Hand-over after my visit to a transmission line crew. They mend broken strands on overhead ground wires. Today a lineman rides out along the wire above live phases, and they want to stop that.

They need a repair drone: a flying carrier that sets a two-armed crawler on the wire, leaves it there to lay the loose strand back and fasten it, and fetches it again. They want twelve a year.

**Wire**
- 9 to 22 mm across, sloping up to 8 degrees. The first line is 12 mm.
- Their approved repair clip for that line is an open U of soft aluminium, 8 mm wide and 1.5 mm thick. It closes with about 2.5 kN.

**Flight**
- 44.4 V packs, to suit the chargers in their van.
- 4 kW in loaded hover, for 0.3 h.
- Take-off mass under 40 kg, because two people carry it.
- It lands on a 2.4 m square with the rotors turning, and goes under a 1.3 m shelf.
- The aircraft must also stand by itself, without the repair gear, for inspection flights.

**On the wire**
- The crawler works for 30 minutes without the aircraft and travels at 0.5 m/s or more.
- Each hand holds 0.5 kg at 400 mm from its shoulder.

**Surroundings**
- Outdoors, -20 to 45 °C, with showers.
- The phases below stay live, so no large metal part may float electrically.
- If power fails, nothing may drop off the wire or out of the carrier.

**Maker**
A small workshop for line-maintenance gear. It can't lay up composites, and a dozen machines a year won't pay for injection tools.

The designer's answer:

## What has to be held up, and how hard

The plan is 30 kg at take-off. Adding up the parts gives nearer 33 kg, so I size for 34 kg, or 334 N. A hard landing counts as 3 g. The crawler counts as 100 N.

On an 8 degree slope it pulls back with 100 × sin 8° = 14 N. Hover at 4 kW draws 4,000 / 44.4 = 90 A.

## Setting the crawler down and finding it again

| Choice | Taken | Rejected, and why |
|---|---|---|
| Handling the crawler | Rigid lift in a tube cage under the aircraft | Rope and winch: 10 kg swings below the aircraft, and the hook must find a handle in the wind |
| Meeting the wire | Inverted V at the cage's back, with a saddle at its apex | Free hover over the wire: every drift of the aircraft reaches the grab |
| Rotors | Eight of 610 mm | Four of equal disc area need 863 mm. They fit the landing square, but losing one brings the machine down on the phases |
| Lift drive | Two Tr10 × 2 screws | Belts: they need a brake to hold the crawler without power |

With one rotor lost and its opposite throttled back, six must give 334 / 6 = 56 N each. That asks about 1.8 N m (estimate): over the motors' rating of 1.6 but under their peak of 2.6, so there is thrust enough to land. Opposite rotors turn the same way, so holding the heading is to be tested. The closest motors are 540 mm apart, so their discs overlap by 70 mm. Motors therefore stand and hang in turn, which puts those two discs 134 mm apart in height.

The lift travels 546 mm. The crawler backs in until the tall horn of its handle meets the grab's front landing bar. The bars then lie on the handle, and two lips close 18 mm below them. At 8 degrees the handle needs 80 × tan 8° + 3 = 14.2 mm of that gap.

## Thin tubes instead of laminates

Arms are 30 × 1 mm tube in 32 × 0.9 mm spars. Taking 90 N as the most thrust, the long spar sees 90 × 470 = 42,300 N mm at its node. Across the bolt holes (section modulus about 515 mm³) that is 82 MPa. Hover asks less than half of it. The tube yields at about 240 MPa, but fatigue at the holes' edges under the rotors' vibration has to be worked out before release.

The cage is 25 × 0.8 mm tube, with two 12 mm roof stays, in nylon fittings. The lift's rails are 25 mm square tube. The front one takes 90% of the crawler: at 3 g, 135 N at each beam, 298 mm from the middle of its end screws. That gives about 90 MPa across the screw holes, against the same yield.

Four vertical bolts join cage and aircraft. With these, the cage's feed and the earth braid undone, the aircraft stands on its own four legs.

## Staying on a round wire

Three rubber V wheels carry the crawler, all driven by belts from one motor. Four sprung cone rollers press the wire up into them. A left- and right-hand screw closes the rollers: the slides stand at -4.2 mm on a 9 mm wire and at 14 mm on a 22 mm one, within a range of -5 to 27 mm. Sloping plates on both pods lead the wire up into the wheels.

The packs lie low in the pods, so the crawler hangs upright.

## Two hands, two jobs

The left hand shuts a hardened ring round sound wire. A pusher on the frame drives it toward the break, so the arm doesn't carry the travel force. The right hand closes the clip just behind it.

| Axis | Needed | Given |
|---|---|---|
| Rotor | 42 N in hover, about 1.3 N m (estimate) | 1.6 N m, 2.6 at peak |
| Lift | 100 N plus carriage | 400 N, both screws together |
| Travel | 14 N on the slope | 1.6 N m / 0.03 m = 53 N |
| Wire clamp, each slide | 75 N | 250 N |
| Shoulder roll, arm stretched to 500 mm | about 5.3 N m (estimate) | 5 N m, 11 at peak |
| Wrist | about 1.2 N m (estimate) | 1.8 N m |
| Crimp | 2.5 kN | 3.5 kN |
| Strand ring | to be tested | 250 N |

The arm joints are bought strain wave actuators with their own bearings, brakes and encoders. Lift, grab and clamp screws are under 50% efficient, so they hold without power.

## What a dozen a year allows

| Pieces | Material | Process and what it asks |
|---|---|---|
| Cage tubes, spars, arms, legs, ribs | aluminium 6061-T6 | sawn and drilled in jigs; straight pieces only |
| Cage fittings, pods, covers, arm links, control box | PA12 | nylon powder printing; sockets and screw posts in one piece |
| Grab beams, cheeks, lift sliders | aluminium 6061-T6 | laser cut plate; seats reamed afterwards |
| Yokes, bridges, slides, motor clamps, link hubs | aluminium 6061-T6 | milled |
| Deck tray, handle, lids | aluminium 5052-H32 | laser cut; tray and handle folded |
| Roof hatches | glass-epoxy sheet FR4, 1.6 mm | routed by the maker of the boards, then painted |
| Axles | stainless steel 303 | turned |
| Strand ring, moving crimp jaw | stainless steel 420 | milled, hardened |
| Fixed crimp jaw | aluminium 7075-T6 | milled |
| Lift bushes, cone rollers | acetal | turned |
| Guide plates | acetal | laser cut |
| Hood | ASA | vacuum formed over one simple tool; 6 degrees of draft |
| Wheel treads | EPDM | moulded on their hubs |

Motors, propellers, speed controllers, packs, actuators, cylinders, bearings, belts, cameras and radios are bought.

## Power, leads and earth

Two 44.4 V, 15 Ah packs feed the aircraft, each through its own switch. Motor leads run inside spars and arms. A coiled 24 V feed goes down to the cage's drive board, and the grab's leads hang in a loop that outlasts the lift's stroke.

The crawler has two 22.2 V, 7 Ah packs, and either can open its clamp. Whether the van's chargers take 22.2 V too must be asked of the crew. Each arm's bus runs through the hollow joints, with an outside loop only at the tool.

Carbon brushes join both machines to the wire. The cage's fittings have conductive paint, and a braid runs up to the deck.

In plain nylon the legs and the control box's lid would float, so the leg sockets and the box have the same paint and conductive glue. The legs' upper ends, the tray under their sockets and the lid's back stay bare. So do the painted cage tubes, spars and arms wherever they are glued or clamped, and the glue there is the conductive one. The lift's guide tubes are anodised, which would insulate them, so the last 30 mm at each end are ground bare before they are glued in. The grab's landing bars are anodised too: their ends are ground bare, their seats in the beams are reamed after anodising, and they get the same glue. Aluminium roof hatches would float on the plastic hood. Theirs is glass-epoxy sheet, and no less stiff: 22 GPa × 1.6³ = 90 against 70 GPa × 1³ = 70 for 1 mm of aluminium.

## Building and servicing it

1. Bond the side frames with their lift columns, join them with the cross rails, and add the V from below.
2. Hang the grab under the carriage rails.
3. Fit out the deck, push the spars through its corner nodes, and bolt it to the cage.
4. Close the hood and fit the propellers.
5. Build wheels, belts and the clamp's screw between the crawler's cheeks, then add the clamp's slides, pods, covers and arms.

Flight packs come out through roof hatches with thumb screws, crawler packs through floor hatches. The crawler's board comes out with its lid. The left cheek comes off to change a belt.

## Against the brief

| Target | Verdict |
|---|---|
| 9 to 22 mm wire, 8 degrees | Travel and pick-up: met. The V's saddle is cut for 3 degrees and bears on its edge at 8: to be tested |
| Repair on 12 mm wire | 3.5 kN against 2.5: met. Strand force to be tested |
| 4 kW, 0.3 h | Missed by this sum; the draw in hover is to be tested. 1,332 Wh × 0.9 / 4,000 W = 0.30 h holds for the planned 30 kg. At 33 kg hover takes 4 × (33 / 30)^1.5 = 4.6 kW, which leaves 0.26 h. The propellers must grow beyond 610 × 4.6 / 4 = 702 mm, because their wider overlap costs some of that gain. At 702 mm hover already asks about 1.3 × 702 / 610 = 1.5 N m of the motors' 1.6, so propeller and motor have to be settled together before the hover test |
| Under 40 kg | Met: 30 kg planned, about 33 estimated |
| 2.4 m square, 1.3 m high | Height met: 1.12 m. Over the discs it is 2.01 × 2.15 m now, and 2.10 × 2.24 m with propellers of 702 mm. That leaves 80 mm a side for drift in landing: to be tested once their size is settled |
| Aircraft stands alone | Met for standing: its legs are 460 × 456 mm apart and end 222 mm below the ball camera. A 3 g landing on them is to be worked out |
| 30 minutes on the wire | Met in mild weather: 14 Ah × 0.9 / 18 A = 42 minutes with all drives at their rating. At -20 °C the packs give less: to be tested |
| 0.5 m/s | Met: 320 rpm on a 30 mm radius gives 1 m/s |
| 0.5 kg at 400 mm | To be tested: with only the load 100 mm nearer, 5.3 - 4.9 × 0.1 = 4.8 N m against 5 |
| -20 to 45 °C, showers | To be tested. The deck keeps off rain from above and drains through its floor; it isn't tight |
| No floating metal | Missed: the crawler's two floor hatches are aluminium and screwed to plastic. Each needs a bonding lead that comes off with it and passes its seal, and the way of that lead has to be worked out. Resistance elsewhere is to be tested |
| Nothing drops without power | Crawler, lift and grab: screws and brakes hold; to be tested under load. Carrier: missed. It only rests on the wire and falls if both packs fail; its V needs a latch, which isn't in the model |

Trade-offs, and what they leave open:
- At its rated 400 N the lift would press the crawler against the cage's two steadying pads with 300 N. They lie ahead of the front rail, which would take (100 × 180 + 300 × 305) / 200 = 548 N, twice its load in a hard landing. So over the last 20 mm below the pads the controller slows the lift from 30 to 3 mm/s, so that the momentum of motors and screws adds little, and holds it to 200 N, set at a standstill with a force gauge. The pads then get 100 N, and the front rail (100 × 180 + 100 × 305) / 200 = 243 N, less than the 270 N of a hard landing.
- An arm stretched to 500 mm with its load runs about 6% over its continuous rating. How long it may stay there depends on the actuator's heating, still to be worked out.
- One arm straight out sideways rolls the crawler by an estimated 24 degrees or more. The computer limits that reach and uses the other arm as a counterweight. Whether this still allows 0.5 kg at 400 mm sideways must be calculated.
- Each other wire size needs its own jaws. Above 14 mm the tools also need cylinders of longer stroke. None of these is drawn yet, and the crew must name the clips for those sizes first.
- Each guide plate takes 31 screws to keep its thin sheet down on the seal.

The model below still has the 610 mm propellers, no bonding leads on the floor hatches and no latch on the V. All three hold up its release.

design.py (build123d, millimetres) builds the pieces and their assembly, and ends with product, the parts list, where each made piece names the folder of its shop programs. Its other words: bodies: what moves as one, the first standing still; joins: how the copies of a body hold; joints: a tree, each at 0 in the pose drawn; stops: copies that meet at the end of a range; couples: gears, screws, belts and cables; followers: pushed along until they touch; springs: their two ends; cables: drawn only; order: each copy with the way it comes from, and how far; show: about six seconds of the product at work; stands: false if it is held, hung or bolted down; carries: the load of its use; yearly: how many are made in a year; spec: the ratings, loads, sizes and flows of such a product; drives: what moves each axis; tools: tool points with their payload; balances: it walks, flies, swims or balances; tolerances: datums, sizes and fits that matter, by piece. Part 1 of 6:

FILE: design.py
"""Eight-rotor carrier with a lift cage, and the two-armed crawler that it sets on an overhead ground wire."""
import math
from collections import Counter, defaultdict
from functools import cache

from build123d import *


X, Y, Z, ORIGIN = Vector(1, 0, 0), Vector(0, 1, 0), Vector(0, 0, 1), Vector(0, 0, 0)
SIDES = (1, -1)
CORNERS = [(1, -1), (1, 1), (-1, 1), (-1, -1)]

# Metric threads: pitch and clearance hole
PITCH = {2.5: 0.45, 3: 0.5, 4: 0.7, 5: 0.8}
CLEAR = {2.5: 2.9, 3: 3.4, 4: 4.5, 5: 5.5}
PILOT = {2.2: 1.7, 2.9: 2.3}  # for tapping screws in nylon
BOND, PRESS, LEAD_IN = 0.3, 0.03, 0.5  # play of a bonded socket, grip of a press fit, chamfer of a bore
EDGE_BREAK = 0.3  # on the cut edges that a hand meets, where a piece is too large to tumble
F688_SEAT, F686_SEAT = 15.99, 12.99  # M7 for the flanged bearings 8 x 16 and 6 x 13

HOVER = 172  # feet above the lowest point of the crawler
CAGE_X, CAGE_Y = 400, 300
V_FOOT_Z, APEX_Z, LOW_Z, MID_Z, HIGH_Z, TOP_Z = 16, 100, 130, 525, 835, 865
TUBE_D, TUBE_WALL, STAY_D, STAY_X = 25, 0.8, 12, 310
SLEEVE_D, SLEEVE_L, BRANCH_L, SEAT, V_SEAT = 31, 48, 42, 16, 18  # a tube ends SEAT from the axis that it meets
PIN_D, PIN_L = 3, 30  # a spring pin sets each fitting on its tube while the epoxy cures
ROOF_RAILS_Y = (-115, 0, 165)
UPRIGHT_Z = (V_FOOT_Z + SEAT, TOP_Z + 10)
V_ANGLE = math.degrees(math.atan2(APEX_Z - V_FOOT_Z, CAGE_X))
V_BAR_L = math.hypot(APEX_Z - V_FOOT_Z, CAGE_X) - 2 * V_SEAT
DOCK_X, PAD_REACH, PAD_IN, CAMERA_REACH, DOCK_HEAD = 72, 95, 13, 155, 32
BOX_X, BOX_Z, BOX_W, BOX_H, BOX_DEPTH, BOX_WALL = 272, 502, 164, 154, 34, 1.6
BOX_BACK, BOX_SLEEVE_X, BOX_SLEEVE_L, BOX_SCREWS = 15, 55, 20, [(i * 76, k * 71) for i, k in CORNERS]
BOX_PORTS, BOX_PORT_Z, BOX_BOARD_UP, BOX_LEDGE = range(-60, 61, 20), 18, 20, 6  # glands in its floor, board, seat of the gasket
GLAND_HOLE, CLIP_OFF = 12.3, 28  # for M12 glands; from a tube's axis to the cable that it carries
COIL_AT, COIL_SIZE, COIL_TURNS = (410, 372), (110, 136), 3  # spare length of the cage's feed
RADIO_D, RADIO_L, RADIO_Z, RADIO_OFF, RADIO_CLIPS_Z = 42, 215, 500, 42, (575, 670)

# Ground wire, 9 to 22 across
WIRE_D, WIRE_MOST, WIRE_Z, WIRE_SLOPE, WIRE_BEHIND, WIRE_AHEAD = 12, 22, 78, 3, 150, 1450
CRAWLER_AHEAD = 970  # from the apex to the middle wheel
BRUSH, BRUSH_TOP, NOSE_SCREWS, APEX_BRUSH_Y, BRUSH_WALL = (24, 11, 5), 29, [(s * 8, 25) for s in SIDES], 21, 2  # earthing brushes, from the wire's axis

# Lift
COLUMN_OFF, GUIDE_Y, GUIDE_D, GUIDE_WALL, GUIDE_SOCKET_D = 34, 50, 16, 1, 22
HEAD_L, HEAD_SHELF, HEAD_DROP, FOOT_RISE, GUIDE_SINK = 124, (12, 18), 90, 33, 5
NEMA_SIDE, NEMA_L, NEMA_HOLES, NEMA_PILOT = 42, 60, 31, 22  # NEMA 17 face
LIFT_SCREW_D, LEAD, LIFT_BEARING_Z = 10, 2, 10
LIFT_NUT = dict(bore=LIFT_SCREW_D, body=14, flange=28, holes=21)
SLIDER_Z, SLIDER_T, BUSH_D, BUSH_L, BUSH_FLANGE = 585, 8, 21, 36, 3
BUSH_GROOVE, LIFT_SEAT_D = (20, 1.3), 16.03  # for a DIN 471 ring; for a bonded F688
RAIL_Y, RAIL_SIDE, RAIL_CORNER, BOX_TUBE_WALL, RAIL_END, RAIL_SCREWS = 100, 25, 0.5, 1, 2, (10, 30)
LIFT_RANGE = [LOW_Z + FOOT_RISE - (SLIDER_Z + SLIDER_T + BUSH_FLANGE - BUSH_L), HIGH_Z - HEAD_DROP - (SLIDER_Z + SLIDER_T + BUSH_FLANGE)]

# Two-way screw set, shared by the grab and the wire clamp
SCREW_D, ROD_D, ROD_SEAT_D, ROD_Y, ROD_DROP = 8, 8, 8.03, 40, 22
SCREW_NUT = dict(bore=SCREW_D, body=12, flange=24, holes=18)
NUT_FLANGE_T, SLIDE_T, ROD_BUSH_D, ROD_BUSH_L = 3.5, 8, 12, 25
MITRE_TEETH, MITRE_MODULE, MITRE_FACE, MITRE_FRONT, MITRE_BACK, MITRE_SET_Z = 18, 1, 3.5, 6.2, 15.5, 13
BRIDGE_Y, BRIDGE_T, BRIDGE_UP, BRIDGE_DOWN, BRIDGE_SCREWS_V, BRIDGE_TOP_SCREW = 20, 6, 15, 15, (-10, 10), 7
SMALL_MOTOR_D, SMALL_MOTOR_L, SMALL_MOTOR_HOLES, SMALL_SHAFT_D = 25, 65, 17, 4
GRAB_Y, GRAB_DROP, BEAM_X, BEAM_T, BEAM_SCREW_OFF = -80, 18, 113, 6, 6
BAR_D, BAR_Y, BAR_DROP, LIP_GAP, LIP_HALF, LIP_T, LIP_DEPTH = 10, 44, 64, 18, 36, 6, 15  # the gap under the landing bars takes the handle on a slope of 10 degrees
GRAB_JAW_X, LIP_TOP = BEAM_X - ROD_BUSH_L, -BAR_DROP - BAR_D / 2 - LIP_GAP
HANDLE_SENSOR = (24, 8, 12)

# Aircraft
NODE_X, NODE_Y, NODE_SIDE, DECK_Z, DECK_TOP, SHEET = 270, 300, 40, 954, 1026, 1
SPAR_D, SPAR_WALL, SPAR_SEAT_D, LONG_SPAR_Z, CROSS_SPAR_Z = 32, 0.9, 32.2, 973, 1007
MOTOR_X, MOTOR_Y = 700, 770
ARM_D, ARM_WALL, ARM_FREE, ARM_INSERT, ARM_TIP = 30, 1, 335, 70, 24  # ARM_FREE: spar's end to motor's axis
ARM_PORT, COLLAR_D, COLLAR_T = 72, 38, 24
COLLAR_LUG, COLLAR_SLIT, COLLAR_SCREWS, SPAR_SLIT_L, ARM_PIN_D, ARM_PIN_AT = (24.5, 14), 5, [(20, 6), (20, 18)], 36, 4, 10
CROSS_SPAR_PORT, LONG_SPAR_PORT, PORT_D, GROMMET_BORE = 205, 185, 14, 11  # holes for the motor leads
MOTOR_HOLES, CLAMP_W, CLAMP_H, CLAMP_T, CLAMP_SLIT = (20, 15), 50, 22, 8, 2
MOTOR_D, MOTOR_BASE, MOTOR_H, PROP_HOLES = 84, 9, 40, 20
PROP_D, PROP_PITCH, PROP_HUB_D, PROP_HUB_T, PROP_WASHER_T = 610, 200, 32, 10, 2
BLADE = [(10, 22, 7), (32, 26, 6.2), (65, 43, 5), (110, 56, 4.2), (165, 52, 3.4), (225, 40, 2.6), (275, 26, 1.8), (PROP_D / 2, 10, 1)]  # radius, chord, thickness
# Round the ring: the arm's way, the corner that it leaves, motor standing (1) or hanging (-1), angle of the blades
ROTORS = [(X, (1, -1), 1, -63), (X, (1, 1), -1, 0), (Y, (1, 1), 1, 82), (Y, (-1, 1), -1, 15),
          (-X, (-1, 1), 1, 141), (-X, (-1, -1), -1, 93), (-Y, (-1, -1), 1, -55), (-Y, (1, -1), -1, -13)]
DECK_X, DECK_Y = NODE_X + NODE_SIDE / 2, NODE_Y + NODE_SIDE / 2
BEND_R, DECK_LIP, DECK_RELIEF, RELIEF_R, FOAM_T, FOAM_ROOM = 1, 14, 2, 2, 3, 2  # gaskets and pads are squeezed by a third
HOOD_SCREW_OFF, LIP_SCREW_IN, LIP_SCREWS_AT, CLINCH_HOLE = 15, 8, (90, 100), 4.2
HOOD_T, HOOD_DRAFT = 1.6, 6
HOOD_LOBES = [(536, 256, 84), (180, 590, 62)]  # width, length, height
PANEL_HOLE, FRONT_CAMERA_X, LAMP_RISE = 16.3, 145, 19  # a lamp and two cameras in the front wall
WALL_VENT, WALL_VENTS_X, WALL_VENT_RISE = (3, 30), range(-225, 226, 25), 48  # a row of slots above them
FLOOR_VENT, FLOOR_VENT_PITCH, FLOOR_VENT_COUNT, FLOOR_GRILLES = (3, 44), 7, 8, [(s * 125, y) for s in SIDES for y in (-206, 70)]
ROOF_HATCH_X, ROOF_HATCH, ROOF_WINDOW, RIVET_NUT_D = 188, (128, 222), (100, 206), 5  # over each flight pack
ROOF_SCREWS = [(i * 57, k * 62) for i, k in CORNERS]
STATUS_X, STATUS_Z, STATUS_D = 27, 30, 8  # two lamps in the hood's front
LEG_X, LEG_Y, LEG_D, LEG_END_Z, LEG_SCREW_R, LEG_SOCKET_H, LEG_PLATE_T = 230, 228, 34, 550, 24, 36, 7
BALL_Y, BALL_Z, BALL_D, BALL_SCREW = -57, 812, 80, 18
# Inside the deck
PACK_X, PACK, STRAP_W, STRAP_T, STRAP_Y, RIB_SIDE = 205, (55, 200, 125), 25, 1.2, (-55, 55), 15
ESC, ESC_SCREW = (68, 30, 14), 24
CROSS_ESC_AT, LONG_ESC_AT = (105, 252), (135, 160)
POWER_BOARD, POWER_HOLES, BOARD_T, BOARD_R, LOW_SPACER, HIGH_SPACER, SHELF_T = (170, 130), (78, 58), 1.6, 3, 12, 45, 1.5
CONVERTER, CONVERTER_Y, COMPUTER, COMPUTER_Y, UNIT_SCREW = (80, 56, 22), 170, (90, 60, 24), -170, 30
DECK_PORT, DECK_WHIP_AT, ALTIMETER, ALTIMETER_AT, ALTIMETER_SCREW = (60, 215), (-100, 208), (44, 30, 20), (-150, 208), 16
RIB_Y, RIB_END, RIB_PIN_X, RIVET_D = (PACK[1] + RIB_SIDE + 1) / 2, 250, 243, 3.3  # the hole for a blind rivet ISO 15977 of 3.2
RIB_RIVETS = [(i * u, k * RIB_Y) for i, k in CORNERS for u in (50, 150, 215)]
POWER_SWITCH, POWER_SWITCH_X, PACK_PLUG_Z, PLUG_NOSE = (70, 40, 20), 128, 100, (20, 8)
MAST_Y, MAST_H = 228, 112
CROSS_PLUG, LONG_PLUG, AUX_PLUG_Y, XT60_PITCH, TERMINAL_AT = (20, 52), (54, 52), 9, 7.2, (56, 11)  # on the power board
DRIVE_BOARD, DRIVE_HOLES, BOARD_POST_H, PLUG_ROW = (120, 80), (55, 35), 8, -31
DRIVE_PLUGS = {"bus 1": -42, "motor 1": -24, "motor 2": -5, "bus 2": 11, "host": 24, "supply": 40}  # along one edge
SIGNAL_PLUGS = {"sensor": (-52, -12), "handle": (-52, 4), "link": (52, 18)}

# Crawler; from the wire's axis under the middle wheel
WHEEL_PITCH, AXLE_Z, WHEEL_W, WHEEL_R, HUB_R, GROOVE_R, GROOVE_FLAT, TREAD_T = 115, 34.5, 30, 40, 34, 28, 1.5, 3  # the wire sinks 0.3 into the tread
WEB_HOLES, WEB_HOLE_D, WEB_HOLE_R = 6, 11, 16  # lighten a wheel
AXLE_D, AXLE_SEAT_D, AXLE_COLLAR_D, AXLE_SHOULDER, HUB_SEAT, FLAT_DEPTH = 8, 10, 13, 15.5, 6, 0.5
PULLEY_TEETH, PULLEY_D, PULLEY_L, PULLEY_MID, BELT_W, BELT_T = 20, 30.7, 12.4, 5.8, 9, 1.8  # HTD 5M
CHEEK_X, CHEEK_T, CHEEK_Z, BEARING_W = 29, 4, (14, 115), 5
CHEEK_OUT = CHEEK_X + CHEEK_T
TRAVEL_MOTOR_Z, TRAVEL_MOTOR_D, TRAVEL_MOTOR_L, TRAVEL_PILOT, TRAVEL_HOLES = 97, 36, 100, 20, 30
MOTOR_SHIFT, IDLER_D, IDLER_SHIFT = 1, 13, (-8, 1)  # the belts are tightened in slots
MOTOR_PULLEY_X = AXLE_SHOULDER - 0.5  # clear of the motor's hexagon bolts, which a flat spanner reaches behind the fitted belt
IDLER_Z = AXLE_Z + PULLEY_D / 2 + BELT_T + IDLER_D / 2
YOKE_Y, YOKE_T, YOKE_TOP, YOKE_SLOT, YOKE_SCREWS_Z, EYES_SCREW, EYES_Z = 158, 8, 76, 15, (26, 64), 18, 52
EYES, BUFFER_Z, BUFFER_D, BUFFER_T = (86, 46, 28), 42, 20, 6
PUSHER_W, PUSHER_Z, PUSHER_L = 24, (13, 28.5), 49
CLAMP_Z, SLIDE_X, SLIDE_Y, CLAMP_STROKE, SLIDE_LEG_W = 100, 38, 24, 27, 26  # open, the rollers stand behind the walls of the wire's slot
CLAMP_RANGE = [CHEEK_OUT - SLIDE_X, CLAMP_STROKE]  # shut on a wire of 9 at -4.2, on one of 22 at 14
ROLLER_X, ROLLER_TOP_R, ROLLER_BOSS_R, ROLLER_H, ROLLER_ARM_L, ROLLER_ARM_W, ROLLER_ARM_T, PIVOT_D = 14.5, 6, 5.5, 18, 32, 12, 9.6, 5
PIVOT_Y = WHEEL_PITCH / 2 - ROLLER_ARM_L
SHOE_Z, SHOE_WING_X, SHOE_SCREW, ROLLER_SWING, ROLLER_TAIL = (-35, -30, -19.5), 35, 8, [-2, 10], 15
SPRING_D, SPRING_WIRE, SPRING_COILS, SPRING_FREE, SPRING_LEVER, SPRING_POCKET = 7, 1, 8, 23, 19, 2
SPRING_L = SHOE_WING_X - ROLLER_X - ROLLER_ARM_W / 2 + 2 * SPRING_POCKET
HANDLE, HANDLE_Z, HANDLE_NECK, STOP_HORN, HORN_FLARES = (55, 100, 3), 147, 24, 36, (16, 22)
COVER_X, COVER_END_X, COVER_KNEE_Y, COVER_Z, COVER_R, COVER_WALL, COVER_SCREW = 96, 52, 62, (-37, 122), 16, 1.4, (78, 70)
POD_X, POD_TOP, POD_BOTTOM, POD_R, POD_WALL = 128, -38, -260, 14, 1.6
POD_REAR, POD_PIN_L = YOKE_Y - 2, 12  # a pod is fast to the front yoke, and slides on two shoulder screws in the rear one
POD_CHIN_R, POD_HEEL, POD_BROW = 62, (36, 60), (58, 62, 125)  # front round; rear chamfer; brow cut back in x, y and z
GUIDE_X, GUIDE_ANGLE, GUIDE_T = 17, 8.5, 1.2
GUIDE_PITCH = 31  # of the screws that keep a thin guide plate down on its gasket
GUIDE_SCREWS = ([(y, -44) for y in range(-140, 141, GUIDE_PITCH)] + [(k * GUIDE_PITCH, -254) for k in range(-3, 4)]
                + [(y, -69 - k * GUIDE_PITCH) for y in (-152, 150) for k in range(5)] + [(-146, -223), (-123, -247), (137, -221), (121, -247)])
SEAL_T, SEAL_ROOM, SEAL_W, SEAL_STOP_D = 1.5, 1, 12, 5  # foam under guide plates, lid and hatches
POD_SCREWS = [(36, -62), (42, -105)]
POD_PORT, POD_PORT_D, PORT_COLLAR, SWITCH_AT, BREATHER_AT, WHIP_AT, WHIP_L, WHIP_HOLE = (46, 125), 22, 5, (90, -150), (90, -75), (132, -112), 118, 6.5
# The leads through the pods' ports: place in the seal, and diameter
RIGHT_LEADS = {"plus": (3, 5.5, 4), "minus": (-3, 5.5, 4), "bus 1": (3, -5, 4.5), "stop": (7, 0, 2), "antenna": (-7, 0, 2)}
LEFT_LEADS = RIGHT_LEADS | {"motor 2": (-3.5, -5, 4)}
FRONT_LEADS = {"motor 1": (0, 5, 5), "camera": (0, -5, 3), "earth": (-6, 0, 2)}
# A pack lies low in each pod, so that the crawler hangs upright
POD_PACK, POD_PACK_AT, HATCH, HATCH_SCREWS, FOAM_PAD = (36, 140, 70), (78, 5), (47, 166), [(0, s * 77) for s in SIDES], (50, 24)
LID, LID_AT, LID_WINDOW, LID_T, LID_BOARD_U, LID_COMPUTER_U, LID_V = (232, 126), (2, -176), (220, 112), 2, 47, -63, 10  # in the left pod; the board passes with its plugs in
LID_SCREWS = [(i * u, k * 58) for i, k in CORNERS for u in (34, 102)]

# Arms. Two sizes of hollow-shaft actuator
BIG = dict(kind="Large", case=42, length=36, out=22, bore=7, screw=3, dowel=4, dowel_l=10, front=33, rear=33, circle=15, barrel=48, neck=44, wall=5.5, heel=30,
           hub=7.5, rim=36, hexagon=26, washer=(31, 2), bolt=14, limiter=(4.5, 7))
SMALL = dict(kind="Small", case=32, length=30, out=17, bore=5.5, screw=2.5, dowel=2.5, dowel_l=8, front=25.5, rear=15, circle=11.5, barrel=38, neck=34, wall=5, heel=24,
             hub=6.5, rim=28, hexagon=20, washer=(24, 1.5), bolt=12, limiter=(3.8, 5.5))
JOINT_GAP, JOINT_PILOT, SEAT_Z, SHELL, MITRE_SLOPE = 0.5, 1.5, 6, 2.5, 0.77
DOWEL_GRIP, DOWEL_PLAY, DOWEL_HOLE_L = 0.02, 0.03, 6  # an ISO 2338 pin is tight in the link's flange, and slides into the actuator
HUB_RIM_T, PILOT_PLAY, LIMITER_RIM_T = 3, 0.1, 0.5
SHOULDER_AT, SHOULDER_PAD, SLEEVE_FLOOR = (-55, -66), 6, 2
KNUCKLE_NECK, UPPER_ARM_L, FOREARM_NECK, WRIST_NECK = 34, 170, 98, 27
HUB_H, HUB_SCREW_R, HUB_CAP_T = 34, 19, 3
BUS_Z, BUS_BEND_R = 25.5, 15  # the bus's way along the upper arm
TOOL_ANGLE, TOOL_X, CYLINDER_Z, CYLINDER_FLANGE_T = (30, 24), -11, 8, 4  # legs and length of the bracket's angle; its inner face; the cylinder's back
CYLINDER_SCREWS = [(s * 4.5, z) for s in SIDES for z in (13, 25)]
CLIP_STRIP, CLIP_LEG, CLIP_R = (8, 1.5), 10, WIRE_D / 2 + 0.5  # the repair clip
# Each tool is a hook on an electric cylinder; each size of wire has its jaws. past: how far the centre of a jaw's seat lies beyond its face; out: the stroke as drawn
CRIMP = dict(case=(44, 22, 56), screw=4, bolt=12, screws=15, nose=10, rod=8, t=16, foot=13, back=13, crown=18, stroke=26, out=0, seat=CLIP_R + CLIP_STRIP[1], past=0.65)
DIE = dict(case=(22, 16, 52), screw=3, bolt=8, screws=11.5, nose=8, rod=6, t=12, foot=8, back=5, crown=12, stroke=16, out=16, seat=WIRE_D / 2 + 0.25, past=0)
HOOK_THROAT, RAM, ROD_TIP, RAM_PIN, BELL_L, BELL_ANGLE = 14, (21, 16), (4, 6), (2, 8), 6, 30
RAM_PIN_OFF = 0.5  # the pin is driven past the middle, so that its end lies under the clip's spring
CRADLE_WALL, LEAF_T, LEAF_PINCH, LEAF_SCREWS = 2, 0.3, 0.2, [(s * 6.5, 3) for s in SIDES]
TOOL_PORT, TOOL_LOOP = 4.5, 38  # the tool's lead passes the last joint outside, in a loop
ARM_POSE = {1: (20, -108, 85, -100, 92, 90), -1: (-28, -36, -36, -72, -92, 90)}
ARM_LIMITS = (170, 125, 140, 170, 120, 170)
# The crawler hangs as a pendulum: its mass centre is 52 under the wire at work, 103 when stowed, and 3 off the wire's plane. The computer limits sideways reach by the roll.
# Taught poses of the right and the left arm. Stowed, the tools stay above the feet of the cage that carries the crawler
POSES = {"stowed": ((100, 60, -155, 205, 5, -160), (-90, 80, 110, -30, 0, -35)),
         "clear": ((0, 80, -205, 100, -100, -160), (45, 70, 160, 120, 95, -35)),
         "near": ((-8, 61, -214, 100, -96, -168), (43, 91, 161, 121, 92, -34)),
         "beside": ((-19, 61, -212.1, 100, -97.9, -179), (30, 91, 161, 100.7, 92, -26.7)),
         "on the wire": ((-18.99, 64.23, -213.02, 100, -100.21, -178.99), (30.55, 87.64, 164.36, 103.28, 92, -28.73))}


# Features that many pieces share

def at(origin=ORIGIN, z=Z, x=None):
    """A place: its origin, and the ways of its Z and X."""
    return Plane(origin, x_dir=x, z_dir=z).location


def ring(d, count=4, first=45):
    """Points spaced evenly on a circle."""
    return [(d / 2 * math.cos(math.radians(first + 360 * k / count)), d / 2 * math.sin(math.radians(first + 360 * k / count))) for k in range(count)]


def boss(start, way, d, length, mode=Mode.ADD):
    with Locations(at(start, way)):
        Cylinder(d / 2, length, align=(Align.CENTER, Align.CENTER, Align.MIN), mode=mode)


def bore(start, way, d, length):
    boss(start, way, d, length, Mode.SUBTRACT)


def holes(spots, depth, plane=Plane.XY):
    """Holes (u, v, diameter) through a plate, from the plane along its Z."""
    with BuildSketch(plane) as sketch:
        for u, v, d in spots:
            with Locations((u, v)):
                Circle(d / 2)
    extrude(sketch.sketch, depth, dir=plane.z_dir, mode=Mode.SUBTRACT)


def countersink(start, way, d, mouth):
    """A 90 degree cone that leads from the mouth into a hole of diameter d."""
    with Locations(at(start, way)):
        Cone(mouth / 2, d / 2, (mouth - d) / 2, align=(Align.CENTER, Align.CENTER, Align.MIN), mode=Mode.SUBTRACT)


def fitted_bore(start, way, d, length, ends=2):
    """A bore for a fit, with a lead-in at its start, or at both ends."""
    bore(start, way, d, length)
    for mouth, inward in [(start, way), (Vector(start) + way * length, -way)][:ends]:
        countersink(mouth, inward, d, d + 2 * LEAD_IN)


def break_ends(part, axis):
    """Chamfers the edges of both end faces."""
    first, *_, last = part.edges().group_by(axis)
    chamfer(first + last, EDGE_BREAK)


def break_rim(part, t):
    """Chamfers the rim and the slots of a folded sheet on both sides: the edges that belong to only one of its broad faces."""
    edges = Counter(edge for face in part.faces() if face.area > t * face.outer_wire().length / 2 for edge in face.edges())
    chamfer([edge for edge, faces in edges.items() if faces == 1], EDGE_BREAK)


def tapped(start, way, d, depth):
    """A blind thread, and the core hole that runs on under it."""
    bore(start, way, d, depth)
    bore(start, way, d - PITCH[d], depth + 2 * PITCH[d])


def block(xs, ys, zs, mode=Mode.ADD):
    with Locations((sum(xs) / 2, sum(ys) / 2, sum(zs) / 2)):
        Box(abs(xs[1] - xs[0]), abs(ys[1] - ys[0]), abs(zs[1] - zs[0]), mode=mode)


def outline(points, radius=0, plane=Plane.XY):
    """A sketch through corners (u, v) or (u, v, radius)."""
    corners = [p[:2] for p in points]
    if sum(a[0] * b[1] - a[1] * b[0] for a, b in zip(corners, corners[1:] + corners[:1])) < 0:
        corners.reverse()
    with BuildSketch() as sketch:
        Polygon(*corners, align=None)
        for u, v, *own in points:
            if r := own[0] if own else radius:
                fillet(sketch.vertices().sort_by_distance((u, v, 0))[0], r)
    return plane * sketch.sketch


def mirrored(half):
    """The corners of a symmetric outline, from those of its right half."""
    return half + [(-p[0], *p[1:]) for p in reversed(half)]


def turned(profile, mode=Mode.ADD):
    """Revolves corners (r, z) about Z."""
    revolve(outline(profile, plane=Plane.XZ), Axis.Z, mode=mode)


def slab(width, length, radius, z0, z1, mode=Mode.ADD):
    extrude(rectangle((width, length), radius, Plane.XY.offset(z0)), z1 - z0, mode=mode)


def rectangle(size, radius, plane=Plane.XY, grow=0):
    return outline([(i * (size[0] / 2 + grow), k * (size[1] / 2 + grow)) for i, k in CORNERS], radius, plane)


def tube(d, wall, length, drilled=()):
    """A tube along Z. drilled: (z, way, diameter), each through one wall."""
    with BuildPart() as part:
        with BuildSketch():
            Circle(d / 2)
            Circle(d / 2 - wall, mode=Mode.SUBTRACT)
        extrude(amount=length)
        for z, way, size in drilled:
            bore((0, 0, z), way, size, d)
    return part.part


def sockets(ways, d=TUBE_D, seat=SEAT, length=BRANCH_L, start=ORIGIN):
    """The bores of a fitting's branches: each has a shoulder for its tube, a lead-in, and a core that lightens it."""
    for way in ways:
        bore(Vector(start) + way * seat, way, d + BOND, length)
        bore(start, way, d - 6, seat)
        countersink(Vector(start) + way * length, -way, d + BOND, d + BOND + 2 * LEAD_IN)


def sleeve_bore(way, length, pin=None, start=ORIGIN):
    """The bore of a fitting that slides along a cage tube, with its lead-ins and the hole for its pin."""
    fitted_bore(Vector(start) - way * length / 2, way, TUBE_D + BOND, length)
    if pin:
        bore(Vector(start) - pin * SLEEVE_D, pin, PIN_D + 0.1, 2 * SLEEVE_D)


def pin_holes(start, *pins):
    """Holes through both walls of a tube that begins at start, for pins (place, way)."""
    return [(u - start, way * k, PIN_D) for u, way in pins for k in SIDES]


# Cage. Its fittings have a conductive paint and are bonded with conductive epoxy, so that no tube floats beside the live line

UPRIGHT_HOLES = pin_holes(UPRIGHT_Z[0], (LOW_Z, X), (MID_Z, Y))
SIDE_RAIL_HOLES = pin_holes(SEAT - CAGE_Y, *[(y, X) for y in ROOF_RAILS_Y])
TOP_RAIL_HOLES, ROOF_RAIL_HOLES, FRONT_RAIL_HOLES = (pin_holes(SEAT - CAGE_X, (-x, way), (x, way)) for x, way in ((NODE_X, Y), (STAY_X, X), (DOCK_X, X)))
REAR_RAIL_HOLES = FRONT_RAIL_HOLES + pin_holes(SEAT - CAGE_X, (0, Y), (BOX_X - BOX_SLEEVE_X, X))


@cache
def make_upright():
    return tube(TUBE_D, TUBE_WALL, UPRIGHT_Z[1] - UPRIGHT_Z[0], UPRIGHT_HOLES)


def cross_rail(drilled=()):
    return tube(TUBE_D, TUBE_WALL, 2 * (CAGE_X - SEAT), drilled)


@cache
def make_cross_rail():
    return cross_rail()


@cache
def make_top_rail():
    return cross_rail(TOP_RAIL_HOLES)


@cache
def make_roof_rail():
    return cross_rail(ROOF_RAIL_HOLES)


@cache
def make_front_rail():
    return cross_rail(FRONT_RAIL_HOLES)


@cache
def make_rear_rail():
    return cross_rail(REAR_RAIL_HOLES)


@cache
def make_side_rail():
    return tube(TUBE_D, TUBE_WALL, 2 * (CAGE_Y - SEAT), SIDE_RAIL_HOLES)


@cache
def make_v_bar():
    return tube(TUBE_D, TUBE_WALL, V_BAR_L)


@cache
def make_v_post():
    return tube(TUBE_D, TUBE_WALL, MID_Z - APEX_Z - 2 * SEAT)


@cache
def make_roof_stay():
    return tube(STAY_D, TUBE_WALL, ROOF_RAILS_Y[2] - 2 * SEAT)


def tee(d, length):
    with BuildPart() as part:
        Cylinder(SLEEVE_D / 2, length)
        chamfer(part.edges().filter_by(GeomType.CIRCLE), 1)
        boss(ORIGIN, X, d + 5, BRANCH_L)
        sockets([X], d)
        sleeve_bore(Z, length, Y)
    return part.part


@cache
def make_tee():
    return tee(TUBE_D, SLEEVE_L)


@cache
def make_stay_tee():
    return tee(STAY_D, SLEEVE_L / 2)


def top_corner(hand):
    """Caps an upright: the top rail leaves along X, the side rail lower down along Y."""
    drop = Vector(0, 0, HIGH_Z - TOP_Z)
    bottom = drop.Z - SLEEVE_L / 2
    with BuildPart() as part:
        turned([(0, bottom), (SLEEVE_D / 2, bottom), (SLEEVE_D / 2, 19, 3), (0, 19)])
        boss(ORIGIN, X, TUBE_D + 5, BRANCH_L)
        boss(drop, Y * hand, TUBE_D + 5, BRANCH_L)
        sockets([X])
        sockets([Y * hand], start=drop)
        bore((0, 0, UPRIGHT_Z[1] - TOP_Z), -Z, TUBE_D + BOND, 100)
    return part.part


@cache
def make_top_corner_left():
    return top_corner(1)


@cache
def make_top_corner_right():
    return top_corner(-1)


V_RISE = Vector(math.cos(math.radians(V_ANGLE)), 0, math.sin(math.radians(V_ANGLE)))


@cache
def make_v_elbow():
    with BuildPart() as part:
        turned([(0, -V_FOOT_Z), (SLEEVE_D / 2, -V_FOOT_Z, 3), (SLEEVE_D / 2, BRANCH_L), (0, BRANCH_L)])
        boss(ORIGIN, V_RISE, TUBE_D + 5, BRANCH_L)
        sockets([V_RISE], seat=V_SEAT)
        sockets([Z])
        bore(ORIGIN, -Z, 4, V_FOOT_Z)  # drain
    return part.part


APEX_BRUSH = Plane((0, APEX_BRUSH_Y, WIRE_Z - APEX_Z - (APEX_BRUSH_Y - BRUSH[2] + 1) * math.tan(math.radians(WIRE_SLOPE))), X, -Y)


@cache
def make_v_apex():
    """Joins the V and its post; its underside rises all the way to the groove that rides on the wire."""
    falls = [Vector(s * V_RISE.X, 0, -V_RISE.Z) for s in SIDES]
    length, crown, r, saddle, taper = BRANCH_L + 8, WIRE_Z - APEX_Z + WIRE_D / 2, (TUBE_D + 5) / 2, 34, 10
    along = Vector(0, math.cos(math.radians(WIRE_SLOPE)), -math.sin(math.radians(WIRE_SLOPE)))
    with BuildPart() as part:
        boss((0, 0, -6), Z, SLEEVE_D, length + 6)
        extrude(outline(mirrored([(8, crown - 3.5), (saddle, -(r + saddle * V_RISE.Z) / V_RISE.X + 0.2), (saddle, -8)]), plane=Plane.XZ), 9, both=True)
        for s, way in zip(SIDES, falls):
            boss(ORIGIN, way, 2 * r, length - taper)
            with Locations(at(way * (length - taper), way)):
                Cone(r, r - 1, taper, align=(Align.CENTER, Align.CENTER, Align.MIN))
            foot, head = Vector(s * 45, 0, 3), Vector(s * 13, 0, 44)
            boss(foot, head - foot, 7, (head - foot).length)
        top, back = APEX_BRUSH.origin.Z + BRUSH_TOP + 0.5, APEX_BRUSH_Y + BRUSH_WALL
        ear = [(0, top), (APEX_BRUSH_Y, top), (APEX_BRUSH_Y, top - BRUSH[1]), (back, top - BRUSH[1]), (back, top + 3, 2), (0, top + 3)]
        extrude(outline(ear, plane=Plane.YZ), BRUSH[0] / 2, both=True)  # carries the earthing brush
        holes([(u, v, CLEAR[3]) for u, v in NOSE_SCREWS], BRUSH_WALL, APEX_BRUSH.offset(-BRUSH_WALL))
        sockets(falls, seat=V_SEAT, length=length)
        sockets([Z], length=length)
        bore(Z * (crown - WIRE_MOST / 2) - along * 30, along, WIRE_MOST, 60)
    return part.part


def plug(d, wall, height, hole=0):
    """Closes a tube: a rounded head under z = 0, and a hollow spigot."""
    r = d / 2 - wall - BOND / 2
    with BuildPart() as part:
        turned([(0, -height), (d / 2, -height, 2), (d / 2, 0), (r, 0), (r, 11), (r - 1, 12), (r - 2, 12), (r - 2, 2.5 - height), (0, 2.5 - height)])
        if hole:
            bore(ORIGIN, -Z, hole, height)
    return part.part


@cache
def make_cage_foot():
    return plug(TUBE_D, TUBE_WALL, UPRIGHT_Z[0], hole=4)


@cache
def make_hanger():
    """Carries the top rail under a corner node."""
    top = DECK_Z - SHEET - TOP_Z
    with BuildPart() as part:
        boss((-SLEEVE_L / 2, 0, 0), X, SLEEVE_D, SLEEVE_L)
        turned([(0, 0), (13, 0), (11, 30), (11, top - 12), (14, top - 3), (14, top), (0, top)])
        sleeve_bore(X, SLEEVE_L, Y)
        bore(ORIGIN, Z, 14, top - 22)
        bore((0, 0, top), -Z, 6, 24)  # for an M5 insert
    return part.part


def dock_arm(reach, crank):
    """Reaches along Y from a cross rail, and ends in a flat head that looks down."""
    with BuildPart() as part:
        boss((-15, 0, 0), X, SLEEVE_D, 30)
        side = [(0, -9), (reach * 0.45, crank - 6), (reach - 8, -4), (reach, -4), (reach, 4), (reach * 0.45, crank + 6), (0, 9)]
        extrude(outline(side, plane=Plane.YZ), 7, both=True)
        with Locations((0, reach, -3)):
            Box(DOCK_HEAD + 14, DOCK_HEAD, 6)
        sleeve_bore(X, 30, Z)
    return part.part


@cache
def make_pad_arm():
    return dock_arm(PAD_REACH, 2)


@cache
def make_camera_arm():
    return dock_arm(CAMERA_REACH, 20)


@cache
def make_radio_clip():
    with BuildPart() as part:
        with BuildSketch():
            Circle(SLEEVE_D / 2)
            with Locations((RADIO_OFF / 2, 0)):
                Rectangle(RADIO_OFF, 14)
            with Locations((RADIO_OFF, 0)):
                Circle(RADIO_D / 2 + SHELL)
                Circle((RADIO_D + BOND) / 2, mode=Mode.SUBTRACT)
            Circle((TUBE_D + BOND) / 2, mode=Mode.SUBTRACT)
        extrude(amount=7, both=True)
    return part.part


@cache
def make_cable_clip():
    """Holds a cable off a cage tube; the cable is pushed in through the slit"""
    with BuildPart() as part:
        with BuildSketch():
            Circle(TUBE_D / 2 + 2)
            with Locations((CLIP_OFF / 2, 0)):
                Rectangle(CLIP_OFF, 4)
            with Locations((CLIP_OFF, 0)):
                Circle(5)
                Circle(3.3, mode=Mode.SUBTRACT)
                Rectangle(6, 2.6, align=(Align.MIN, Align.CENTER), mode=Mode.SUBTRACT)
            Circle((TUBE_D + BOND) / 2, mode=Mode.SUBTRACT)
        extrude(amount=4, both=True)
    return part.part


def post(start, way, height, screw):
    """A boss with the pilot hole of a tapping screw."""
    boss(start, way, 2.5 * screw, height)
    bore(Vector(start) + way * height, -way, PILOT[screw], min(height, 10))


DRIVE_SCREWS = [(i * DRIVE_HOLES[0], k * DRIVE_HOLES[1]) for i, k in CORNERS]


def box_octagon(inset, z):
    """Runs along the box's walls, and passes inside of the lid's screws."""
    x, y, corner = BOX_W / 2 - BOX_WALL - inset, BOX_H / 2 - BOX_WALL - inset, 16 - 0.6 * inset
    return outline(mirrored([(x - corner, -y), (x, corner - y), (x, y - corner), (x - corner, y)]), 3, Plane.XY.offset(z))


@cache
def make_control_box():
    """Open toward +Z, with two sleeves behind it for the rear rail."""
    ledge = BOX_DEPTH - FOAM_ROOM
    with BuildPart() as part:
        slab(BOX_W, BOX_H, 6, 0, BOX_DEPTH)
        for s in SIDES:
            middle = Vector(s * BOX_SLEEVE_X, MID_Z - BOX_Z, -BOX_BACK)
            boss(middle - X * BOX_SLEEVE_L / 2, X, SLEEVE_D + 2, BOX_SLEEVE_L)
            sleeve_bore(X, BOX_SLEEVE_L, Y if s < 0 else None, middle)
        for z0, z1 in ((BOX_WALL, ledge - BOX_WALL), (ledge, BOX_DEPTH)):
            slab(BOX_W - 2 * BOX_WALL, BOX_H - 2 * BOX_WALL, 6 - BOX_WALL, z0, z1, Mode.SUBTRACT)
        extrude(box_octagon(BOX_LEDGE, ledge), -BOX_WALL, mode=Mode.SUBTRACT)
        for u, v in BOX_SCREWS:
            boss((u, v, BOX_WALL), Z, 10, BOX_DEPTH - BOX_WALL)
            bore((u, v, BOX_DEPTH), -Z, PILOT[2.9], 10)
        for u, v in DRIVE_SCREWS:
            post((u, v + BOX_BOARD_UP, BOX_WALL), Z, BOARD_POST_H + 1, 2.9)
        for u in BOX_PORTS:
            bore((u, -BOX_H / 2, BOX_PORT_Z), Y, GLAND_HOLE, 4)
    return part.part


@cache
def make_box_gasket():
    with BuildPart() as part:
        extrude(box_octagon(0.4, 0), FOAM_T)
        extrude(box_octagon(BOX_LEDGE, 0), FOAM_T, mode=Mode.SUBTRACT)
    return part.part


@cache
def make_control_lid():
    with BuildPart() as part:
        slab(BOX_W, BOX_H, 6, 0, 2)
        for u, v in BOX_SCREWS:
            bore((u, v, 0), Z, CLEAR[3], 2)
    return part.part


# Lift and grab

NEMA_SCREWS = [(i * NEMA_HOLES / 2, k * NEMA_HOLES / 2) for i, k in CORNERS]


@cache
def make_lift_head():
    """On the upper side rail: shelf for the motor, sockets for the guides and for the middle roof rail."""
    with BuildPart() as part:
        boss((0, -HEAD_L / 2, 0), Y, SLEEVE_D, HEAD_L)
        boss(ORIGIN, -X, TUBE_D + 5, BRANCH_L)
        shelf = [(0, -HEAD_L / 2 + 1), (COLUMN_OFF + 12, -HEAD_L / 2 + 1, 10), (COLUMN_OFF + 23, -22, 8), (COLUMN_OFF + 23, 22, 8), (COLUMN_OFF + 12, HEAD_L / 2 - 1, 10), (0, HEAD_L / 2 - 1)]
        extrude(outline(shelf, plane=Plane.XY.offset(HEAD_SHELF[0])), HEAD_SHELF[1] - HEAD_SHELF[0])
        for s in SIDES:
            boss((COLUMN_OFF, s * GUIDE_Y, -HEAD_DROP), Z, GUIDE_SOCKET_D - 1, HEAD_DROP + HEAD_SHELF[0])
            extrude(outline([(0, -14), (COLUMN_OFF, -45), (COLUMN_OFF, HEAD_SHELF[0]), (0, HEAD_SHELF[0])], plane=Plane.XZ.offset(-s * GUIDE_Y)), 2.5, both=True)
            bore((COLUMN_OFF, s * GUIDE_Y, GUIDE_SINK), -Z, GUIDE_D + BOND, 2 * HEAD_DROP)
        sockets([-X])
        sleeve_bore(Y, HEAD_L, Z)
        bore((COLUMN_OFF, 0, 0), Z, NEMA_PILOT + BOND, 30)
        for u, v in NEMA_SCREWS:
            bore((COLUMN_OFF + u, v, 0), Z, CLEAR[3], 30)
    return part.part


@cache
def make_lift_foot():
    """On the lower side rail: sockets for the guides, and the seat of the screw's lower bearing."""
    with BuildPart() as part:
        boss((0, -HEAD_L / 2, 0), Y, SLEEVE_D, HEAD_L)
        block((0, COLUMN_OFF), (-GUIDE_Y, GUIDE_Y), (-4, 2))
        for y, top in ((-GUIDE_Y, FOOT_RISE), (0, LIFT_BEARING_Z + BEARING_W), (GUIDE_Y, FOOT_RISE)):
            boss((COLUMN_OFF, y, -9), Z, GUIDE_SOCKET_D, top + 9)
            block((0, COLUMN_OFF), (y - 2.5, y + 2.5), (-8, 12))
            bore((COLUMN_OFF, y, -9), Z, 10 if y else LIFT_SEAT_D, 40)
        for s in SIDES:
            bore((COLUMN_OFF, s * GUIDE_Y, -GUIDE_SINK), Z, GUIDE_D + BOND, 40)
        sleeve_bore(Y, HEAD_L, Z)
    return part.part


@cache
def make_lift_guide():
    return tube(GUIDE_D, GUIDE_WALL, HIGH_Z - LOW_Z + 2 * GUIDE_SINK)


@cache
def make_lift_slider():
    with BuildPart() as part:
        end, inner = RAIL_Y + RAIL_SIDE / 2, -RAIL_SCREWS[1] - 8
        half = [(15, GUIDE_Y + 12, 12), (-RAIL_END, end, 4), (inner, end, 4), (inner, RAIL_Y - 10, 4), (-15, GUIDE_Y + 12, 12)]
        extrude(outline(half + [(u, -v, r) for u, v, r in reversed(half)]), SLIDER_T)
        bore(ORIGIN, Z, LIFT_NUT["body"] + 0.2, SLIDER_T)
        for s in SIDES:
            fitted_bore((0, s * GUIDE_Y, 0), Z, BUSH_D, SLIDER_T)
            bore((0, s * LIFT_NUT["holes"] / 2, 0), Z, 3, SLIDER_T)
            holes([(0, s * 26, 18), (-8, s * 78, 18)], SLIDER_T)
            for u in RAIL_SCREWS:
                bore((-u, s * RAIL_Y, 0), Z, 4, SLIDER_T)
    return part.part


BUSH_GROOVE_Z = -SLIDER_T - 0.1


def lift_bush_blank():
    r, inner, low = BUSH_D / 2 + PRESS, GUIDE_D / 2 + 0.15, BUSH_FLANGE - BUSH_L
    with BuildPart() as part:
        turned([(inner, low), (r - 0.6, low), (r - 0.1, low + LEAD_IN), (r - 0.1, BUSH_GROOVE_Z - 1), (r, BUSH_GROOVE_Z - 0.5), (r, 0), (r + 2, 0), (r + 2, BUSH_FLANGE), (inner, BUSH_FLANGE)])
    return part.part


@cache
def make_lift_bush():
    """A ring under the slider keeps it in when the cold slackens its fit."""
    d, width = BUSH_GROOVE
    with BuildPart() as part:
        add(lift_bush_blank())
        turned([(d / 2, BUSH_GROOVE_Z), (d, BUSH_GROOVE_Z), (d, BUSH_GROOVE_Z - width), (d / 2, BUSH_GROOVE_Z - width)], Mode.SUBTRACT)
    return part.part


COLUMN_X = CAGE_X + COLUMN_OFF
RAIL_HOLES = [(s * (COLUMN_X - u), 0, 4) for s in SIDES for u in RAIL_SCREWS]  # along, across, screw
RAIL_HOLES += [(s * (BEAM_X + BEAM_T / 2), k * BEAM_SCREW_OFF, 3) for s in SIDES for k in SIDES] + [(s * BRIDGE_TOP_SCREW, 0, 3) for s in SIDES]


@cache
def make_carriage_rail():
    """Square tube along X. Its screws clamp the lower wall, through larger holes in the upper one."""
    with BuildPart() as part:
        with BuildSketch(Plane.YZ):
            RectangleRounded(RAIL_SIDE, RAIL_SIDE, RAIL_CORNER)
            Rectangle(RAIL_SIDE - 2 * BOX_TUBE_WALL, RAIL_SIDE - 2 * BOX_TUBE_WALL, mode=Mode.SUBTRACT)
        extrude(amount=COLUMN_X - RAIL_END, both=True)
        break_ends(part, Axis.X)
        for u, v, screw in RAIL_HOLES:
            bore((u, v, 0), -Z, CLEAR[screw], RAIL_SIDE)
            bore((u, v, 0), Z, 2 * screw + 1, RAIL_SIDE)
            countersink((u, v, RAIL_SIDE / 2), -Z, 2 * screw + 1, 2 * (screw + EDGE_BREAK) + 1)
    return part.part


BEAM_SEATS = [(0, 0, F686_SEAT)] + [(s * ROD_Y, -ROD_DROP, ROD_SEAT_D) for s in SIDES] + [(s * BAR_Y, -BAR_DROP, BAR_D + 0.1) for s in SIDES]
BEAM_SCREWS = [s * RAIL_Y - GRAB_Y + k * BEAM_SCREW_OFF for s in SIDES for k in SIDES]


@cache
def make_grab_beam():
    """Hangs under both carriage rails, and carries one end of the grab's screw, rods and landing bars."""
    end = RAIL_Y - GRAB_Y + RAIL_SIDE / 2
    with BuildPart() as part:
        leg = [(BAR_Y + 10, -BAR_DROP - 10, 8), (BAR_Y - 10, -BAR_DROP - 10, 8), (BAR_Y - 12, -ROD_DROP - 8, 6)]
        extrude(outline([(-BAR_Y - 10, GRAB_DROP, 2), (end, GRAB_DROP, 2), (end, 5, 4), (BAR_Y + 10, 5, 12), *mirrored(leg)]), BEAM_T)
        for s in SIDES:
            extrude(outline([(s * 13, -22), (s * 28, -22), (s * 40, -8), (s * 40, 3), (s * 13, 3)], 4), BEAM_T, mode=Mode.SUBTRACT)
        for u, v, d in BEAM_SEATS:
            fitted_bore((u, v, 0), Z, d, BEAM_T)
        for u in BEAM_SCREWS:
            tapped((u, GRAB_DROP, BEAM_T / 2), -Y, 3, 8)
    return part.part


def slide_holes():
    """Seats for the nut and the two rod bushes of a screw set's slide."""
    bore(ORIGIN, Z, SCREW_NUT["body"] + 0.2, SLIDE_T)
    for s in SIDES:
        bore((s * SCREW_NUT["holes"] / 2, 0, 0), Z, 3, SLIDE_T)
        fitted_bore((s * ROD_Y, -ROD_DROP, SLIDE_T), -Z, ROD_BUSH_D, SLIDE_T, ends=1)


@cache
def make_grab_jaw():
    """Its lip, toward -Z, closes under the crawler's handle once the landing bars lie on it."""
    low = LIP_TOP - LIP_T
    with BuildPart() as part:
        extrude(outline(mirrored([(LIP_HALF + 1, low, 1), (LIP_HALF + 1, -ROD_DROP - 18, 6), (ROD_Y + 10, -ROD_DROP - 8, 6), (ROD_Y + 10, -ROD_DROP + 8, 6), (13, 13, 6)])), SLIDE_T)
        extrude(outline(mirrored([(LIP_HALF - 7, LIP_TOP + 4), (LIP_HALF - 7, -ROD_DROP + 4)]), 6), SLIDE_T, mode=Mode.SUBTRACT)
        extrude(outline(mirrored([(LIP_HALF, low), (LIP_HALF, LIP_TOP)]), 2), -LIP_DEPTH)
        slide_holes()
    return part.part


@cache
def make_landing_bar():
    with BuildPart() as part:
        Cylinder(BAR_D / 2, 2 * (BEAM_X + BEAM_T))
    return part.part


def bridge(top, neck):
    """Carries a screw set's motor; a neck, if it has one, carries the crawler's handle."""
    with BuildPart() as part:
        rise = [(CHEEK_X, BRIDGE_UP, 1), (HANDLE_NECK / 2, BRIDGE_UP, 4), (HANDLE_NECK / 2, top, 1)] if neck else [(CHEEK_X, top, 1)]
        extrude(outline(mirrored([(CHEEK_X, -BRIDGE_DOWN, 1), *rise])), BRIDGE_T)
        bore(ORIGIN, Z, 7.2, BRIDGE_T)
        for s in SIDES:
            bore((s * SMALL_MOTOR_HOLES / 2, 0, 0), Z, CLEAR[3], BRIDGE_T)
            bore((s * SMALL_MOTOR_HOLES / 2, 0, BRIDGE_T), -Z, 6, 3)
            tapped((s * BRIDGE_TOP_SCREW, top, BRIDGE_T / 2), -Y, 3, 8)
            for v in BRIDGE_SCREWS_V if neck else ():
                tapped((s * CHEEK_X, v, BRIDGE_T / 2), X * -s, 3, 7.5)
    return part.part


@cache
def make_grab_bridge():
    return bridge(GRAB_DROP, False)


# Aircraft

CROSS_SPAR_END, LONG_SPAR_END = MOTOR_X - ARM_FREE, MOTOR_Y - ARM_FREE


def spar_holes(end, node, port):
    """Holes for bolts and pins along X and for leads toward Y, from the spar's end."""
    bolts = [(end + s * u, X * k, d) for s in SIDES for u, d in ((node, CLEAR[5]), (end - ARM_INSERT + ARM_PIN_AT, ARM_PIN_D)) for k in SIDES]
    return bolts + [(end + s * port, Y, PORT_D) for s in SIDES]


CROSS_SPAR_HOLES = spar_holes(CROSS_SPAR_END, NODE_X, CROSS_SPAR_PORT)
LONG_SPAR_HOLES = spar_holes(LONG_SPAR_END, NODE_Y, LONG_SPAR_PORT)
ARM_L, GUARD_R = ARM_INSERT + ARM_FREE + ARM_TIP, ARM_D / 2 + 1.4
ARM_HOLES = [(ARM_PIN_AT, X * k, ARM_PIN_D + 0.1) for k in SIDES] + [(ARM_INSERT + ARM_FREE - ARM_PORT, X, PORT_D)]  # the pin clocks the arm, where it isn't bent


def spar(end, drilled):
    """Both ends are chamfered, and slit underneath so that the collars close them on the arms."""
    with BuildPart() as part:
        add(tube(SPAR_D, SPAR_WALL, 2 * end, drilled))
        break_ends(part, Axis.Z)
        with BuildSketch(Plane.YZ):
            with Locations((0, 0), (0, 2 * end)):
                SlotOverall(2 * SPAR_SLIT_L, CLAMP_SLIT, rotation=90)
        extrude(amount=-SPAR_D, mode=Mode.SUBTRACT)
    return part.part


@cache
def make_cross_spar():
    return spar(CROSS_SPAR_END, CROSS_SPAR_HOLES)


@cache
def make_long_spar():
    return spar(LONG_SPAR_END, LONG_SPAR_HOLES)


@cache
def make_rotor_arm():
    return tube(ARM_D, ARM_WALL, ARM_L, ARM_HOLES)


@cache
def make_arm_plug():
    return plug(ARM_D, ARM_WALL, 3)

@cache
def make_lead_guard():
    """Shields the motor lead where it leaves the arm."""
    with BuildPart() as part:
        Cylinder(GUARD_R, 22)
        Cylinder((ARM_D + BOND) / 2, 22, mode=Mode.SUBTRACT)
        bore(ORIGIN, X, PORT_D, ARM_D)
    return part.part


@cache
def arm_collar_blank():
    r, (reach, half) = COLLAR_D / 2, COLLAR_LUG
    side = [(reach, half, 2), (13, half, 5.5), (7, r, 10), (-r, r, r - 1)]
    with BuildPart() as part:
        extrude(outline(side + [(u, -v, radius) for u, v, radius in reversed(side)]), COLLAR_T)
        fitted_bore(ORIGIN, Z, SPAR_SEAT_D, COLLAR_T)
    return part.part


@cache
def make_arm_collar():
    """Two screws across its slit close the spar's end on the arm."""
    with BuildPart() as part:
        add(arm_collar_blank())
        block((0, COLLAR_D), (-COLLAR_SLIT / 2, COLLAR_SLIT / 2), (0, COLLAR_T), Mode.SUBTRACT)
        for u, z in COLLAR_SCREWS:
            bore((u, -COLLAR_D / 2, z), Y, CLEAR[4], COLLAR_D)
    return part.part


@cache
def motor_clamp_blank():
    with BuildPart() as part:
        slab(CLAMP_W, 2 * CLAMP_H, 1.5, 0, CLAMP_T)
        fitted_bore(ORIGIN, Z, ARM_D + 0.05, CLAMP_T)
    return part.part


@cache
def make_motor_clamp():
    """A slit collar; two screws hold the motor on it, and the one across the slit draws it shut on the arm."""
    with BuildPart() as part:
        add(motor_clamp_blank())
        block((0, CLAMP_W), (-CLAMP_SLIT / 2, CLAMP_SLIT / 2), (0, CLAMP_T), Mode.SUBTRACT)
        for s in SIDES:
            bore((s * MOTOR_HOLES[0], -CLAMP_H, CLAMP_T / 2), Y, CLEAR[4], 2 * CLAMP_H)
    return part.part


@cache
def make_propeller_washer():
    with BuildPart() as part:
        boss(ORIGIN, Z, PROP_HUB_D - 2, PROP_WASHER_T)
        bore(ORIGIN, Z, 8, PROP_WASHER_T)
        for s in SIDES:
            bore((s * PROP_HOLES / 2, 0, 0), Z, CLEAR[3], PROP_WASHER_T)
    return part.part


@cache
def make_corner_node():
    height = DECK_TOP - DECK_Z
    with BuildPart() as part:
        slab(NODE_SIDE, NODE_SIDE, 4, 0, height)
        fitted_bore((0, NODE_SIDE / 2, LONG_SPAR_Z - DECK_Z), -Y, SPAR_SEAT_D, NODE_SIDE, ends=1)
        fitted_bore((NODE_SIDE / 2, 0, CROSS_SPAR_Z - DECK_Z), -X, SPAR_SEAT_D, NODE_SIDE, ends=1)
        bore(ORIGIN, Z, CLEAR[5], height)
        for s in SIDES:
            tapped((0, s * HOOD_SCREW_OFF, height), -Z, 3, 6)
    return part.part


LIP_SCREWS = [(i * u, k * v) for i, k in CORNERS for u, v in ((LIP_SCREWS_AT[0], DECK_Y - LIP_SCREW_IN), (DECK_X - LIP_SCREW_IN, LIP_SCREWS_AT[1]))]
HOOD_SCREWS = [(i * NODE_X, k * (NODE_Y + HOOD_SCREW_OFF)) for i, k in CORNERS] + LIP_SCREWS
LEG_SCREWS = [(i * (LEG_X + u), k * (LEG_Y + v)) for i, k in CORNERS for u, v in ring(2 * LEG_SCREW_R)]
ESC_PLACES = [(i * u, k * v) for way, (i, k), *_ in ROTORS for u, v in [CROSS_ESC_AT if way.X else LONG_ESC_AT]]
ESC_SCREWS = [(u + s * ESC_SCREW, v) for u, v in ESC_PLACES for s in SIDES]
UNIT_SCREWS = [(s * UNIT_SCREW, v) for v in (CONVERTER_Y, COMPUTER_Y) for s in SIDES]
POWER_SCREWS = [(i * POWER_HOLES[0], k * POWER_HOLES[1]) for i, k in CORNERS]
BALL_SCREWS = [(i * BALL_SCREW, BALL_Y + k * BALL_SCREW) for i, k in CORNERS]
STRAP_SLOTS, STRAP_SLOT = [(i * PACK_X + s * (PACK[0] / 2 + 1.2), v) for i in SIDES for v in STRAP_Y for s in SIDES], (3, STRAP_W + 3)
DECK_HOLES = [(u, v, CLEAR[3]) for u, v in ESC_SCREWS + UNIT_SCREWS + POWER_SCREWS + BALL_SCREWS] + [(u, v, CLEAR[4]) for u, v in LEG_SCREWS]
DECK_HOLES += [(i * NODE_X, k * NODE_Y, CLEAR[5]) for i, k in CORNERS] + [(*DECK_PORT, GLAND_HOLE), (0, BALL_Y, 10)]
SWITCH_SCREWS = [(i * POWER_SWITCH_X, k * UNIT_SCREW) for i, k in CORNERS]
ALTIMETER_SCREWS = [(ALTIMETER_AT[0] + s * ALTIMETER_SCREW, ALTIMETER_AT[1]) for s in SIDES]
DECK_HOLES += [(u, v, CLEAR[3]) for u, v in SWITCH_SCREWS + ALTIMETER_SCREWS] + [(u, v, RIVET_D) for u, v in RIB_RIVETS] + [(*ALTIMETER_AT, 10), (*DECK_WHIP_AT, WHIP_HOLE)]
FLOOR_SLOTS = [(u, v, STRAP_SLOT) for u, v in STRAP_SLOTS]
FLOOR_SLOTS += [(u + (n - (FLOOR_VENT_COUNT - 1) / 2) * FLOOR_VENT_PITCH, v, FLOOR_VENT) for u, v in FLOOR_GRILLES for n in range(FLOOR_VENT_COUNT)]
WALL_FITTINGS = [(-FRONT_CAMERA_X, -1, "Front camera"), (0, -1, "Navigation lamp"), (FRONT_CAMERA_X, -1, "Front camera"), (0, 1, "Stop switch")]  # along the wall, front or rear
WALL_X, WALL_Y = DECK_X - NODE_SIDE - 1, DECK_Y - NODE_SIDE - 1  # half lengths of the end and side walls


def folded(points, t, plane=Plane.XY):
    """The section of sheet t thick, to the left of a line, with its bend radii."""
    steps = [(Vector(b) - Vector(a)).normalized() for a, b in zip(points, points[1:])]
    near, far = [], []
    for k, p in enumerate(points):
        before, after = steps[max(k - 1, 0)], steps[min(k, len(steps) - 1)]
        turn = round(before.cross(after).Z)
        q = Vector(p) + Z.cross(before + after) * (t / (1 + before.dot(after)))
        inner = max(BEND_R, t)
        near.append((*p, abs(turn) * (inner + t * (turn > 0))))
        far.append((q.X, q.Y, abs(turn) * (inner + t * (turn < 0))))
    return outline(near + far[::-1], plane=plane)


def deck_floor(reach=0):
    """The corners of the deck's floor, with a relief at each end of each wall; reach: how far the walls run on, unfolded."""
    x, y = DECK_X - BEND_R - SHEET, DECK_Y - BEND_R - SHEET
    quarter = [(x + reach, WALL_Y), (x - DECK_RELIEF, WALL_Y), (x - DECK_RELIEF, WALL_Y + DECK_RELIEF), (DECK_X, WALL_Y + DECK_RELIEF, RELIEF_R), (DECK_X, DECK_Y, 4),
               (WALL_X + DECK_RELIEF, DECK_Y, RELIEF_R), (WALL_X + DECK_RELIEF, y - DECK_RELIEF), (WALL_X, y - DECK_RELIEF), (WALL_X, y + reach)]
    half = mirrored(quarter)
    return half + [(u, -v, *r) for u, v, *r in reversed(half)]
